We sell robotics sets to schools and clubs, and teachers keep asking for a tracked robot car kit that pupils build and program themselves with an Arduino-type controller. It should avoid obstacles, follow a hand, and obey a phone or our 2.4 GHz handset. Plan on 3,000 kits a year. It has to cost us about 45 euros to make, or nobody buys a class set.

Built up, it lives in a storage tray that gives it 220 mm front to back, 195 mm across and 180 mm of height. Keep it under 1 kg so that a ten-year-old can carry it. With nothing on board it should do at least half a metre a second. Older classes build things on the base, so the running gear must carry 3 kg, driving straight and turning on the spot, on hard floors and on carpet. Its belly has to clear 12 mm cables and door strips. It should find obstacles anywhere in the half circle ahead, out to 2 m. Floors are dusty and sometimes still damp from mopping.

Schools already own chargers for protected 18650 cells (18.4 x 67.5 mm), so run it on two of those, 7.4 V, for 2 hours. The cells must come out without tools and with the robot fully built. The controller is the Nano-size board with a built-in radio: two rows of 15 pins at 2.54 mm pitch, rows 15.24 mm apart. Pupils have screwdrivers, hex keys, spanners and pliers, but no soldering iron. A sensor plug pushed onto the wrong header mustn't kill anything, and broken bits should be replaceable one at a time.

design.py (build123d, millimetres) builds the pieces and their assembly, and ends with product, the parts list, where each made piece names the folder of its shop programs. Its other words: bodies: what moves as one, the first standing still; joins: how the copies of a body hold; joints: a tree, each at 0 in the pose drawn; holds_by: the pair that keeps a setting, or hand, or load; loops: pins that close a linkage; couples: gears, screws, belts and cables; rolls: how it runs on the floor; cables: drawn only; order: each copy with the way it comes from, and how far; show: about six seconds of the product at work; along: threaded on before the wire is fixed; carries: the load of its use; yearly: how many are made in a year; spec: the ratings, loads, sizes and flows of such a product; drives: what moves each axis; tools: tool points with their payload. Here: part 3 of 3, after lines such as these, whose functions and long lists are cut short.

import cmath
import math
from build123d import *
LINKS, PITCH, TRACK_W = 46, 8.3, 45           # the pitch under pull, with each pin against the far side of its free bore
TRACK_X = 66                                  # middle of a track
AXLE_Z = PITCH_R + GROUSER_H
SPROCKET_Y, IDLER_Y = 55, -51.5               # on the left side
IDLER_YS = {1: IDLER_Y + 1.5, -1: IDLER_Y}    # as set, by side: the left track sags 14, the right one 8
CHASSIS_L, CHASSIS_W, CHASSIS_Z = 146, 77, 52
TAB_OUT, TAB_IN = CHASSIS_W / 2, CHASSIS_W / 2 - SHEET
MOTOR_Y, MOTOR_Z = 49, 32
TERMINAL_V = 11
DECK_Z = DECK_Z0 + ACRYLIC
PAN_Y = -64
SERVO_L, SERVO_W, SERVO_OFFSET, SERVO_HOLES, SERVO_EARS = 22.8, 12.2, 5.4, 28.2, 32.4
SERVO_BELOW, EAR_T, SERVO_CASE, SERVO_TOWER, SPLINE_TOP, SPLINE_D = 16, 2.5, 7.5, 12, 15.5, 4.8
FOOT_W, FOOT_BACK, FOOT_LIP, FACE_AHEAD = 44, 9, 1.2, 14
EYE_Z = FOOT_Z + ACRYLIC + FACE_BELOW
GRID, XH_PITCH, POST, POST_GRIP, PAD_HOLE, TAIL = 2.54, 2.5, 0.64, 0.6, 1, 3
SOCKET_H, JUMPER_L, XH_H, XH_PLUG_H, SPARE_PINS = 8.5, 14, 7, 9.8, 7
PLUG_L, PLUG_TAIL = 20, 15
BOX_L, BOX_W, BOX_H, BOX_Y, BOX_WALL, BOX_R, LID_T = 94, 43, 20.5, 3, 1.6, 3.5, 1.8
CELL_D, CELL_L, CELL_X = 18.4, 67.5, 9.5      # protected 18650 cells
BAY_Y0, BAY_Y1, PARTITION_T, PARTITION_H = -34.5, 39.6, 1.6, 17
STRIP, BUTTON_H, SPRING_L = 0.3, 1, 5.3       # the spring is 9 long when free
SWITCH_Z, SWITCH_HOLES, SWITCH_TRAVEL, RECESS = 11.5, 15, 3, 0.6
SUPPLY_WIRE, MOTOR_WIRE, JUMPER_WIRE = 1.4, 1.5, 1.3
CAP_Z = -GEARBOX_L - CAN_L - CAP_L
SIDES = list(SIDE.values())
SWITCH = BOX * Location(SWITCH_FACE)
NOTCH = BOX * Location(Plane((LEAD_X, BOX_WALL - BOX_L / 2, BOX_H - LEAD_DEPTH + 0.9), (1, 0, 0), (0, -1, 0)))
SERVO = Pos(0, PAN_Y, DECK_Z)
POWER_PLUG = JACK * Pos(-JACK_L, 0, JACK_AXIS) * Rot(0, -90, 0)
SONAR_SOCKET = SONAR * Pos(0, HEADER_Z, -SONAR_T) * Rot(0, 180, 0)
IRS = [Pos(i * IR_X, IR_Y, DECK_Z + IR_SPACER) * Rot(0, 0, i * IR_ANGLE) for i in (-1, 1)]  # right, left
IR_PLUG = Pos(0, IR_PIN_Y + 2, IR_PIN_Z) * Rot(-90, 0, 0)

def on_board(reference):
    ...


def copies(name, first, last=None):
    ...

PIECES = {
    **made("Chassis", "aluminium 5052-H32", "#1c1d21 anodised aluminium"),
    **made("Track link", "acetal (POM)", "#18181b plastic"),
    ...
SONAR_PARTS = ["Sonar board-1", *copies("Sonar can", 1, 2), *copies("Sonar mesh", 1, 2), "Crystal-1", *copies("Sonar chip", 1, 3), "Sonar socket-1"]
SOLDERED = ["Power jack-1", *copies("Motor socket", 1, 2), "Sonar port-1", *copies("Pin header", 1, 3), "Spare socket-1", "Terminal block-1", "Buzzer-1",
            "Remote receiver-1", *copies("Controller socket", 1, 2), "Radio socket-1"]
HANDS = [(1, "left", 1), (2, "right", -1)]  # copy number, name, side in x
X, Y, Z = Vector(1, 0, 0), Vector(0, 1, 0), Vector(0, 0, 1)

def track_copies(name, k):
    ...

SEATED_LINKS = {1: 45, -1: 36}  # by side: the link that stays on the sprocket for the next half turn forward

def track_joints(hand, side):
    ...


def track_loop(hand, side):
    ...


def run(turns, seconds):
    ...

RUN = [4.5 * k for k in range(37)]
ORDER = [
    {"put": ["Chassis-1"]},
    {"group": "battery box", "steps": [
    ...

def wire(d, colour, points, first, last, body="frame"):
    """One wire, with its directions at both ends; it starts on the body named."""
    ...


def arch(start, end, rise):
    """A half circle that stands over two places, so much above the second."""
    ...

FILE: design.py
def ribbon(d, colours, start, way, end, pitches, body="frame", tails=None, rise=0):
    """Wires side by side between two mouths, each with z out of it and x along its row; tails: each wire's own start and first direction."""
    start, end = Plane(start), Plane(end)
    middle = [start.origin, *map(Vector, way)]
    if end.z_dir.Z > 0.9:  # an upright plug is entered from above
        middle += arch(middle[-1], end.origin, rise)
    middle.append(end.origin)
    along = [start.z_dir, *[(c - a).normalized() for a, c in zip(middle, middle[2:])], -end.z_dir]
    across = [start.x_dir]
    for ahead in along[1:]:
        across.append((across[-1] - ahead * across[-1].dot(ahead)).normalized())
    twist = across[-1].get_signed_angle(end.x_dir, along[-1]) / (len(middle) - 1)
    steps = [side.rotate(Axis((0, 0, 0), ahead), k * twist) * pitch for k, (side, ahead, pitch) in enumerate(zip(across, along, (pitches[0], *[d] * (len(middle) - 2), pitches[1])))]
    wires = []
    for k, colour in enumerate(colours):
        tail, first = tails[k] if tails else ([], start.z_dir)
        wires.append(wire(d, colour, [*tail, *[p + step * (k - (len(colours) - 1) / 2) for p, step in zip(middle, steps)]], first, -end.z_dir, body))
    return wires


def xh_mouth(socket):
    return socket * Pos(0, -0.5, XH_PLUG_H)


def jumper_mouth(reference):
    return on_board(reference) * Pos(0, 0, GRID + JUMPER_L)


def infrared_lead(module, colours, way, reference):
    """The module's pins are signal, ground, 5 V and the header's ground, 5 V, signal, so the signal wire crosses over the other two."""
    start, end = module * IR_PLUG * Pos(0, 0, JUMPER_L), jumper_mouth(reference)
    beside = [Vector(point) + Vector(-2.2, -0.6, 0.6) for point in way]
    return [*ribbon(JUMPER_WIRE, colours[:1], start * Pos(-GRID, 0), beside, end * Pos(GRID, 0), (0, 0), rise=2.5),
            *ribbon(JUMPER_WIRE, colours[1:], start * Pos(GRID / 2, 0), way, end * Pos(-GRID / 2, 0), (GRID, GRID))]


def motor_leads(place, way, reference):
    """From a motor's terminals round the nearer end of the chassis, and up outside the deck. The lead passes no hole, so it stays on its motor with its plug."""
    end_x, x, y, z = TAB_IN + CAP_Z - 4, -19, CHASSIS_L / 2 - 4, 43
    inner, outer = x + MOTOR_WIRE / 2, x - MOTOR_WIRE / 2
    tails = [[(end_x, MOTOR_Y + TERMINAL_V, MOTOR_Z), (-16.5, 61.5, 34.5), (inner, y - 3, z - 2)],
             [(end_x, MOTOR_Y - TERMINAL_V, MOTOR_Z), (-17.5, 43, 34), (outer, 53, 36.5), (outer, y - 3, z - 2)]]
    out = -Plane(place).x_dir
    return ribbon(MOTOR_WIRE, ("red", "black"), place * Location(Plane((x, y + 1, z + 0.7), (-1, 0, 0), (0, 3, 2))), way, xh_mouth(on_board(reference)), (MOTOR_WIRE, XH_PITCH),
                  tails=[([(place * Pos(p)).position for p in tail], out) for tail in tails])


CONTACT_Y = BOX_Y + BAY_Y0 - PARTITION_T - STRIP - SUPPLY_WIRE / 2
LUG_Y, LUG_Z = SWITCH.position.Y + BOX_WALL + 6.3, SWITCH.position.Z
TIE_RED, TIE_BLACK = ((NOTCH * Pos(i * SUPPLY_WIRE / 2, 0, -2.7)).position for i in (1, -1))

# Rails
#   7.4 V, 3 A: two 18650 cells in series, slide switch in the red lead, barrel plug, 3 A resettable fuse; it feeds the motor bridges and the regulator.
#   5 V, 2 A: AP63205 step-down regulator on the driver board; it feeds the radio, servo, sensors and buzzer, and the controller through a diode that keeps USB off the drives.
# Loads
#   Right and left gearmotor (0.9 A stalled at 7.4 V): each has an H-bridge of AO3401A and AO3400A MOSFETs (4 A) with a UCC27524 gate driver, four freewheel diodes and a 0.5 A resettable fuse
#   that opens on a lasting stall; ways on D4 and D7, pulses on D5 and D6, and low or open pins mean stop; sockets J2 and J3, a red and black pair each.
#   Pan servo (0.85 A stalled): pulse from D3, header J7, brown, red and orange lead; its potentiometer and driver are in its case.
#   Ultrasonic module: A4 and A5, socket J4, white flat cable. Infrared modules: A7 and A6, headers J5 and J6, three jumper wires each.
#   J5, J6 and J7 share one pin-out (ground, 5 V, signal), so a plug on the wrong header does no harm.
#   Bluetooth module: serial port, socket J8. Remote receiver: A1. Buzzer: A0 through a transistor. The slide switch cuts all drives.
CABLES = [
    wire(SUPPLY_WIRE, "red", [(-CELL_X, CONTACT_Y, LUG_Z - 3.5), (0, LUG_Y, LUG_Z - 0.75)], X, Vector(1, -0.5, 0.8).normalized()),
    *ribbon(SUPPLY_WIRE, ("red", "black"), NOTCH * Rot(0, 0, 180), [(-15, -48, 70), (-15, -52.5, 77.5), (-16, -47, 87), (-27, -29, 89), (-48, -18, 88), (-62, -13, 100), (-67.5, -12, 117)],
            POWER_PLUG * Pos(0, 0, PLUG_L + PLUG_TAIL) * Rot(0, 0, 90), (SUPPLY_WIRE, SUPPLY_WIRE),
            tails=[([(-3.25, LUG_Y, LUG_Z), (-8, -34.6, 65.2), (-12.6, -36.2, 68.2), TIE_RED], Vector(-1, 0.2, 0.1).normalized()),
                   ([(CELL_X, CONTACT_Y, LUG_Z + 4), (0, -34.6, 69.5), (-9, -33.5, 70.4), (-14, -35.5, 69.8), TIE_BLACK], -X)]),
    *motor_leads(SIDES[0], [(-17, 76.5, 50), (-10, 77, 58), (12, 73, 62), (31, 68, 75), (41.5, 58, 93), (44, 42, 105), (46, 18, 112), (45, 6, 122)], "J3"),
    *motor_leads(SIDES[1], [(20.5, -76.5, 50), (25, -74.5, 58), (33.5, -62, 65), (38, -48, 77), (42, -36, 92), (43, -27, 106), (42, -19, 121)], "J2"),
    *ribbon(1.1, ("brown", "red", "orange"), SERVO * Pos(0, SERVO_OFFSET - SERVO_L / 2, 3.5 - SERVO_BELOW) * Rot(90, 0, 0),
            [(-2, -77, 88), (-10, -76, 87.5), (-14, -66, 92), (-12, -45, 94), (-5, -26, 94), (0, -19, 103.5), (4, -24, 112), (10, -33, 115), (13, -36.5, 123), (14.5, -32, 132)],
            jumper_mouth("J7"), (1.1, GRID)),
    *infrared_lead(IRS[0], ("orange", "brown", "red"), [(-15, -50, 112), (-14.5, -40, 115), (-14.5, -36.5, 126)], "J5"),
    *infrared_lead(IRS[1], ("yellow", "green", "blue"), [(15.5, -50, 112), (17.5, -40, 115), (20, -37, 126)], "J6"),
    # Pin 1 to pin 1 (5 V, trigger, echo, ground): the module's socket is the other way round from J4, so the flat cable makes half a twist in its loop
    *ribbon(1.2, ("white",) * 4, xh_mouth(SONAR_SOCKET), [(0, -51, 137), (0, -43, 129), (1, -35, 134)], xh_mouth(on_board("J4")), (XH_PITCH, XH_PITCH),
            "head", rise=13),
]

product = {
    "name": "Tracked Arduino robot car kit",
    "yearly": 3000,
    "pieces": PIECES,

    "bodies": {
        "frame": ["Chassis-1"],
        **{f"{hand} sprocket": [f"{name}-{k}" for name in ("Motor shaft", "Coupling", "Side screw", "Inner sprocket", "Outer sprocket", "Hub washer", "Hub screw")] for k, hand, _ in HANDS},
        **{f"{hand} idler": [f"Outer idler-{k}", f"Inner idler-{k}"] for k, hand, _ in HANDS},
        "head": ["Servo shaft-1", "Servo horn-1", "Horn screw-1", "Head foot-1", "Head plate-1", *SONAR_PARTS, "Sonar plug-2", *copies("Sonar screw", 1, 4), *copies("Sonar nut", 1, 4),
                 *[f"{name}-{k}" for name in ("Foot screw", "Foot nut", "Plate screw", "Plate nut") for k in (1, 2)]],
        "slider": ["Switch slider-1"],
        **{f"{hand} link {n + 1}": [f"{name}-{(k - 1) * LINKS + n + 1}" for name in ("Track link", "Track pin")] for k, hand, _ in HANDS for n in range(LINKS)},
    },
    "joins": [
        *[[f"Track pin-{k}", f"Track link-{k}", "press"] for k in range(1, 2 * LINKS + 1)],
        *[[f"Outer idler-{k}", f"Inner idler-{k}", "glue"] for k in (1, 2)],  # solvent cement
        *[[name, "Driver board-1", "solder"] for name in (*SOLDERED, *copies("Ground post", 1, SPARE_PINS), *copies("Supply post", 1, SPARE_PINS))],
        *[[post, f"{name} strip-1", "press"] for name in ("Ground", "Supply") for post in copies(f"{name} post", 1, SPARE_PINS)],
        *[[f"{name} contact-1", "Battery box-1", "clamp"] for name in ("Plus", "Minus", "Bridge")],
        ["Battery lid-1", "Battery box-1", "snap"],
        ["Pull ribbon-1", "Battery box-1", "glue"],
        # Plugs and modules are held by their sprung contacts, the XH plugs also by small ramps; they pull off by hand
        *[[plug, socket, "press"] for plug, socket in (
            ("Power plug-1", "Power jack-1"), ("Motor plug-1", "Motor socket-1"), ("Motor plug-2", "Motor socket-2"),
            ("Sonar plug-1", "Sonar port-1"), ("Sonar plug-2", "Sonar socket-1"), *[(f"Jumper plug-{k}", f"Pin header-{k}") for k in (1, 2, 3)],
            ("Jumper plug-4", "Angle header-1"), ("Jumper plug-5", "Angle header-2"), ("Radio posts-1", "Radio socket-1"),
            *[(f"Controller posts-{k}", f"Controller socket-{k}") for k in (1, 2)])],
    ],
    "joints": [
        *[{"name": f"{hand} {wheel}", "type": "hinge", "on": "frame", "moves": f"{hand} {wheel}", "at": [side * TRACK_X, side * y, AXLE_Z], "axis": [1, 0, 0]}
          for _, hand, side in HANDS for wheel, y in (("sprocket", SPROCKET_Y), ("idler", IDLER_YS[side]))],
        {"name": "pan", "type": "hinge", "on": "frame", "moves": "head", "at": [0, PAN_Y, DECK_Z + SERVO_TOWER], "axis": [0, 0, 1], "range": [-90, 90]},
        {"name": "power switch", "type": "slide", "on": "frame", "moves": "slider", "at": list(SWITCH.position), "axis": [1, 0, 0], "range": [0, SWITCH_TRAVEL],
         "holds_by": ["Switch slider-1", "Switch-1"]},
        *[joint for _, hand, side in HANDS for joint in track_joints(hand, side)],
    ],
    "loops": [track_loop(hand, side) for _, hand, side in HANDS],
    "couples": [{"follows": f"{hand} track", "drive": f"{hand} sprocket", "ratio": 1, "between": [track_copies("Track link", k)[SEATED_LINKS[side]], f"Outer sprocket-{k}"]}
                for k, hand, side in HANDS],
    "drives": [  # the gearmotors on two cells, worked out from 350 rpm and an estimated 1.5 A at 12 V; the peak is 0.9 A, from charged cells through driver and fuse
        *[{"joint": f"{hand} sprocket", "by": [f"Gearbox-{k}", f"Motor shaft-{k}"], "rated": 0.1, "peak": 0.2, "speed": 1290} for k, hand, _ in HANDS],
        {"joint": "pan", "by": ["Servo-1", "Servo shaft-1"], "rated": 0.04, "peak": 0.13, "speed": 600},
    ],
    "rolls": {"along": [0, -1, 0], "wheels": [[f"{hand} sprocket", f"Outer sprocket-{k}"] for k, hand, _ in HANDS], "driven_by": "left sprocket"},
    "tools": [{"on": "Chassis-1", "at": [0, 0, CHASSIS_Z], "payload_kg": 3}, {"on": "Head plate-1", "at": [0, PAN_Y - FACE_AHEAD, EYE_Z], "payload_kg": 0}],
    "carries": [{"on": ["Chassis-1"], "newtons": 30}],
    "cables": CABLES,
    "order": ORDER,
    "show": [*run(RUN[1:], 1.6), {"move": {"pan": 80}, "seconds": 0.7}, {"move": {"pan": -80}, "seconds": 1.4}, {"move": {"pan": 0}, "seconds": 0.7}, *run(RUN[-2::-1], 1.6)],
    "spec": {"grams": 810, "volts": 7.4, "run_hours": 2},
}
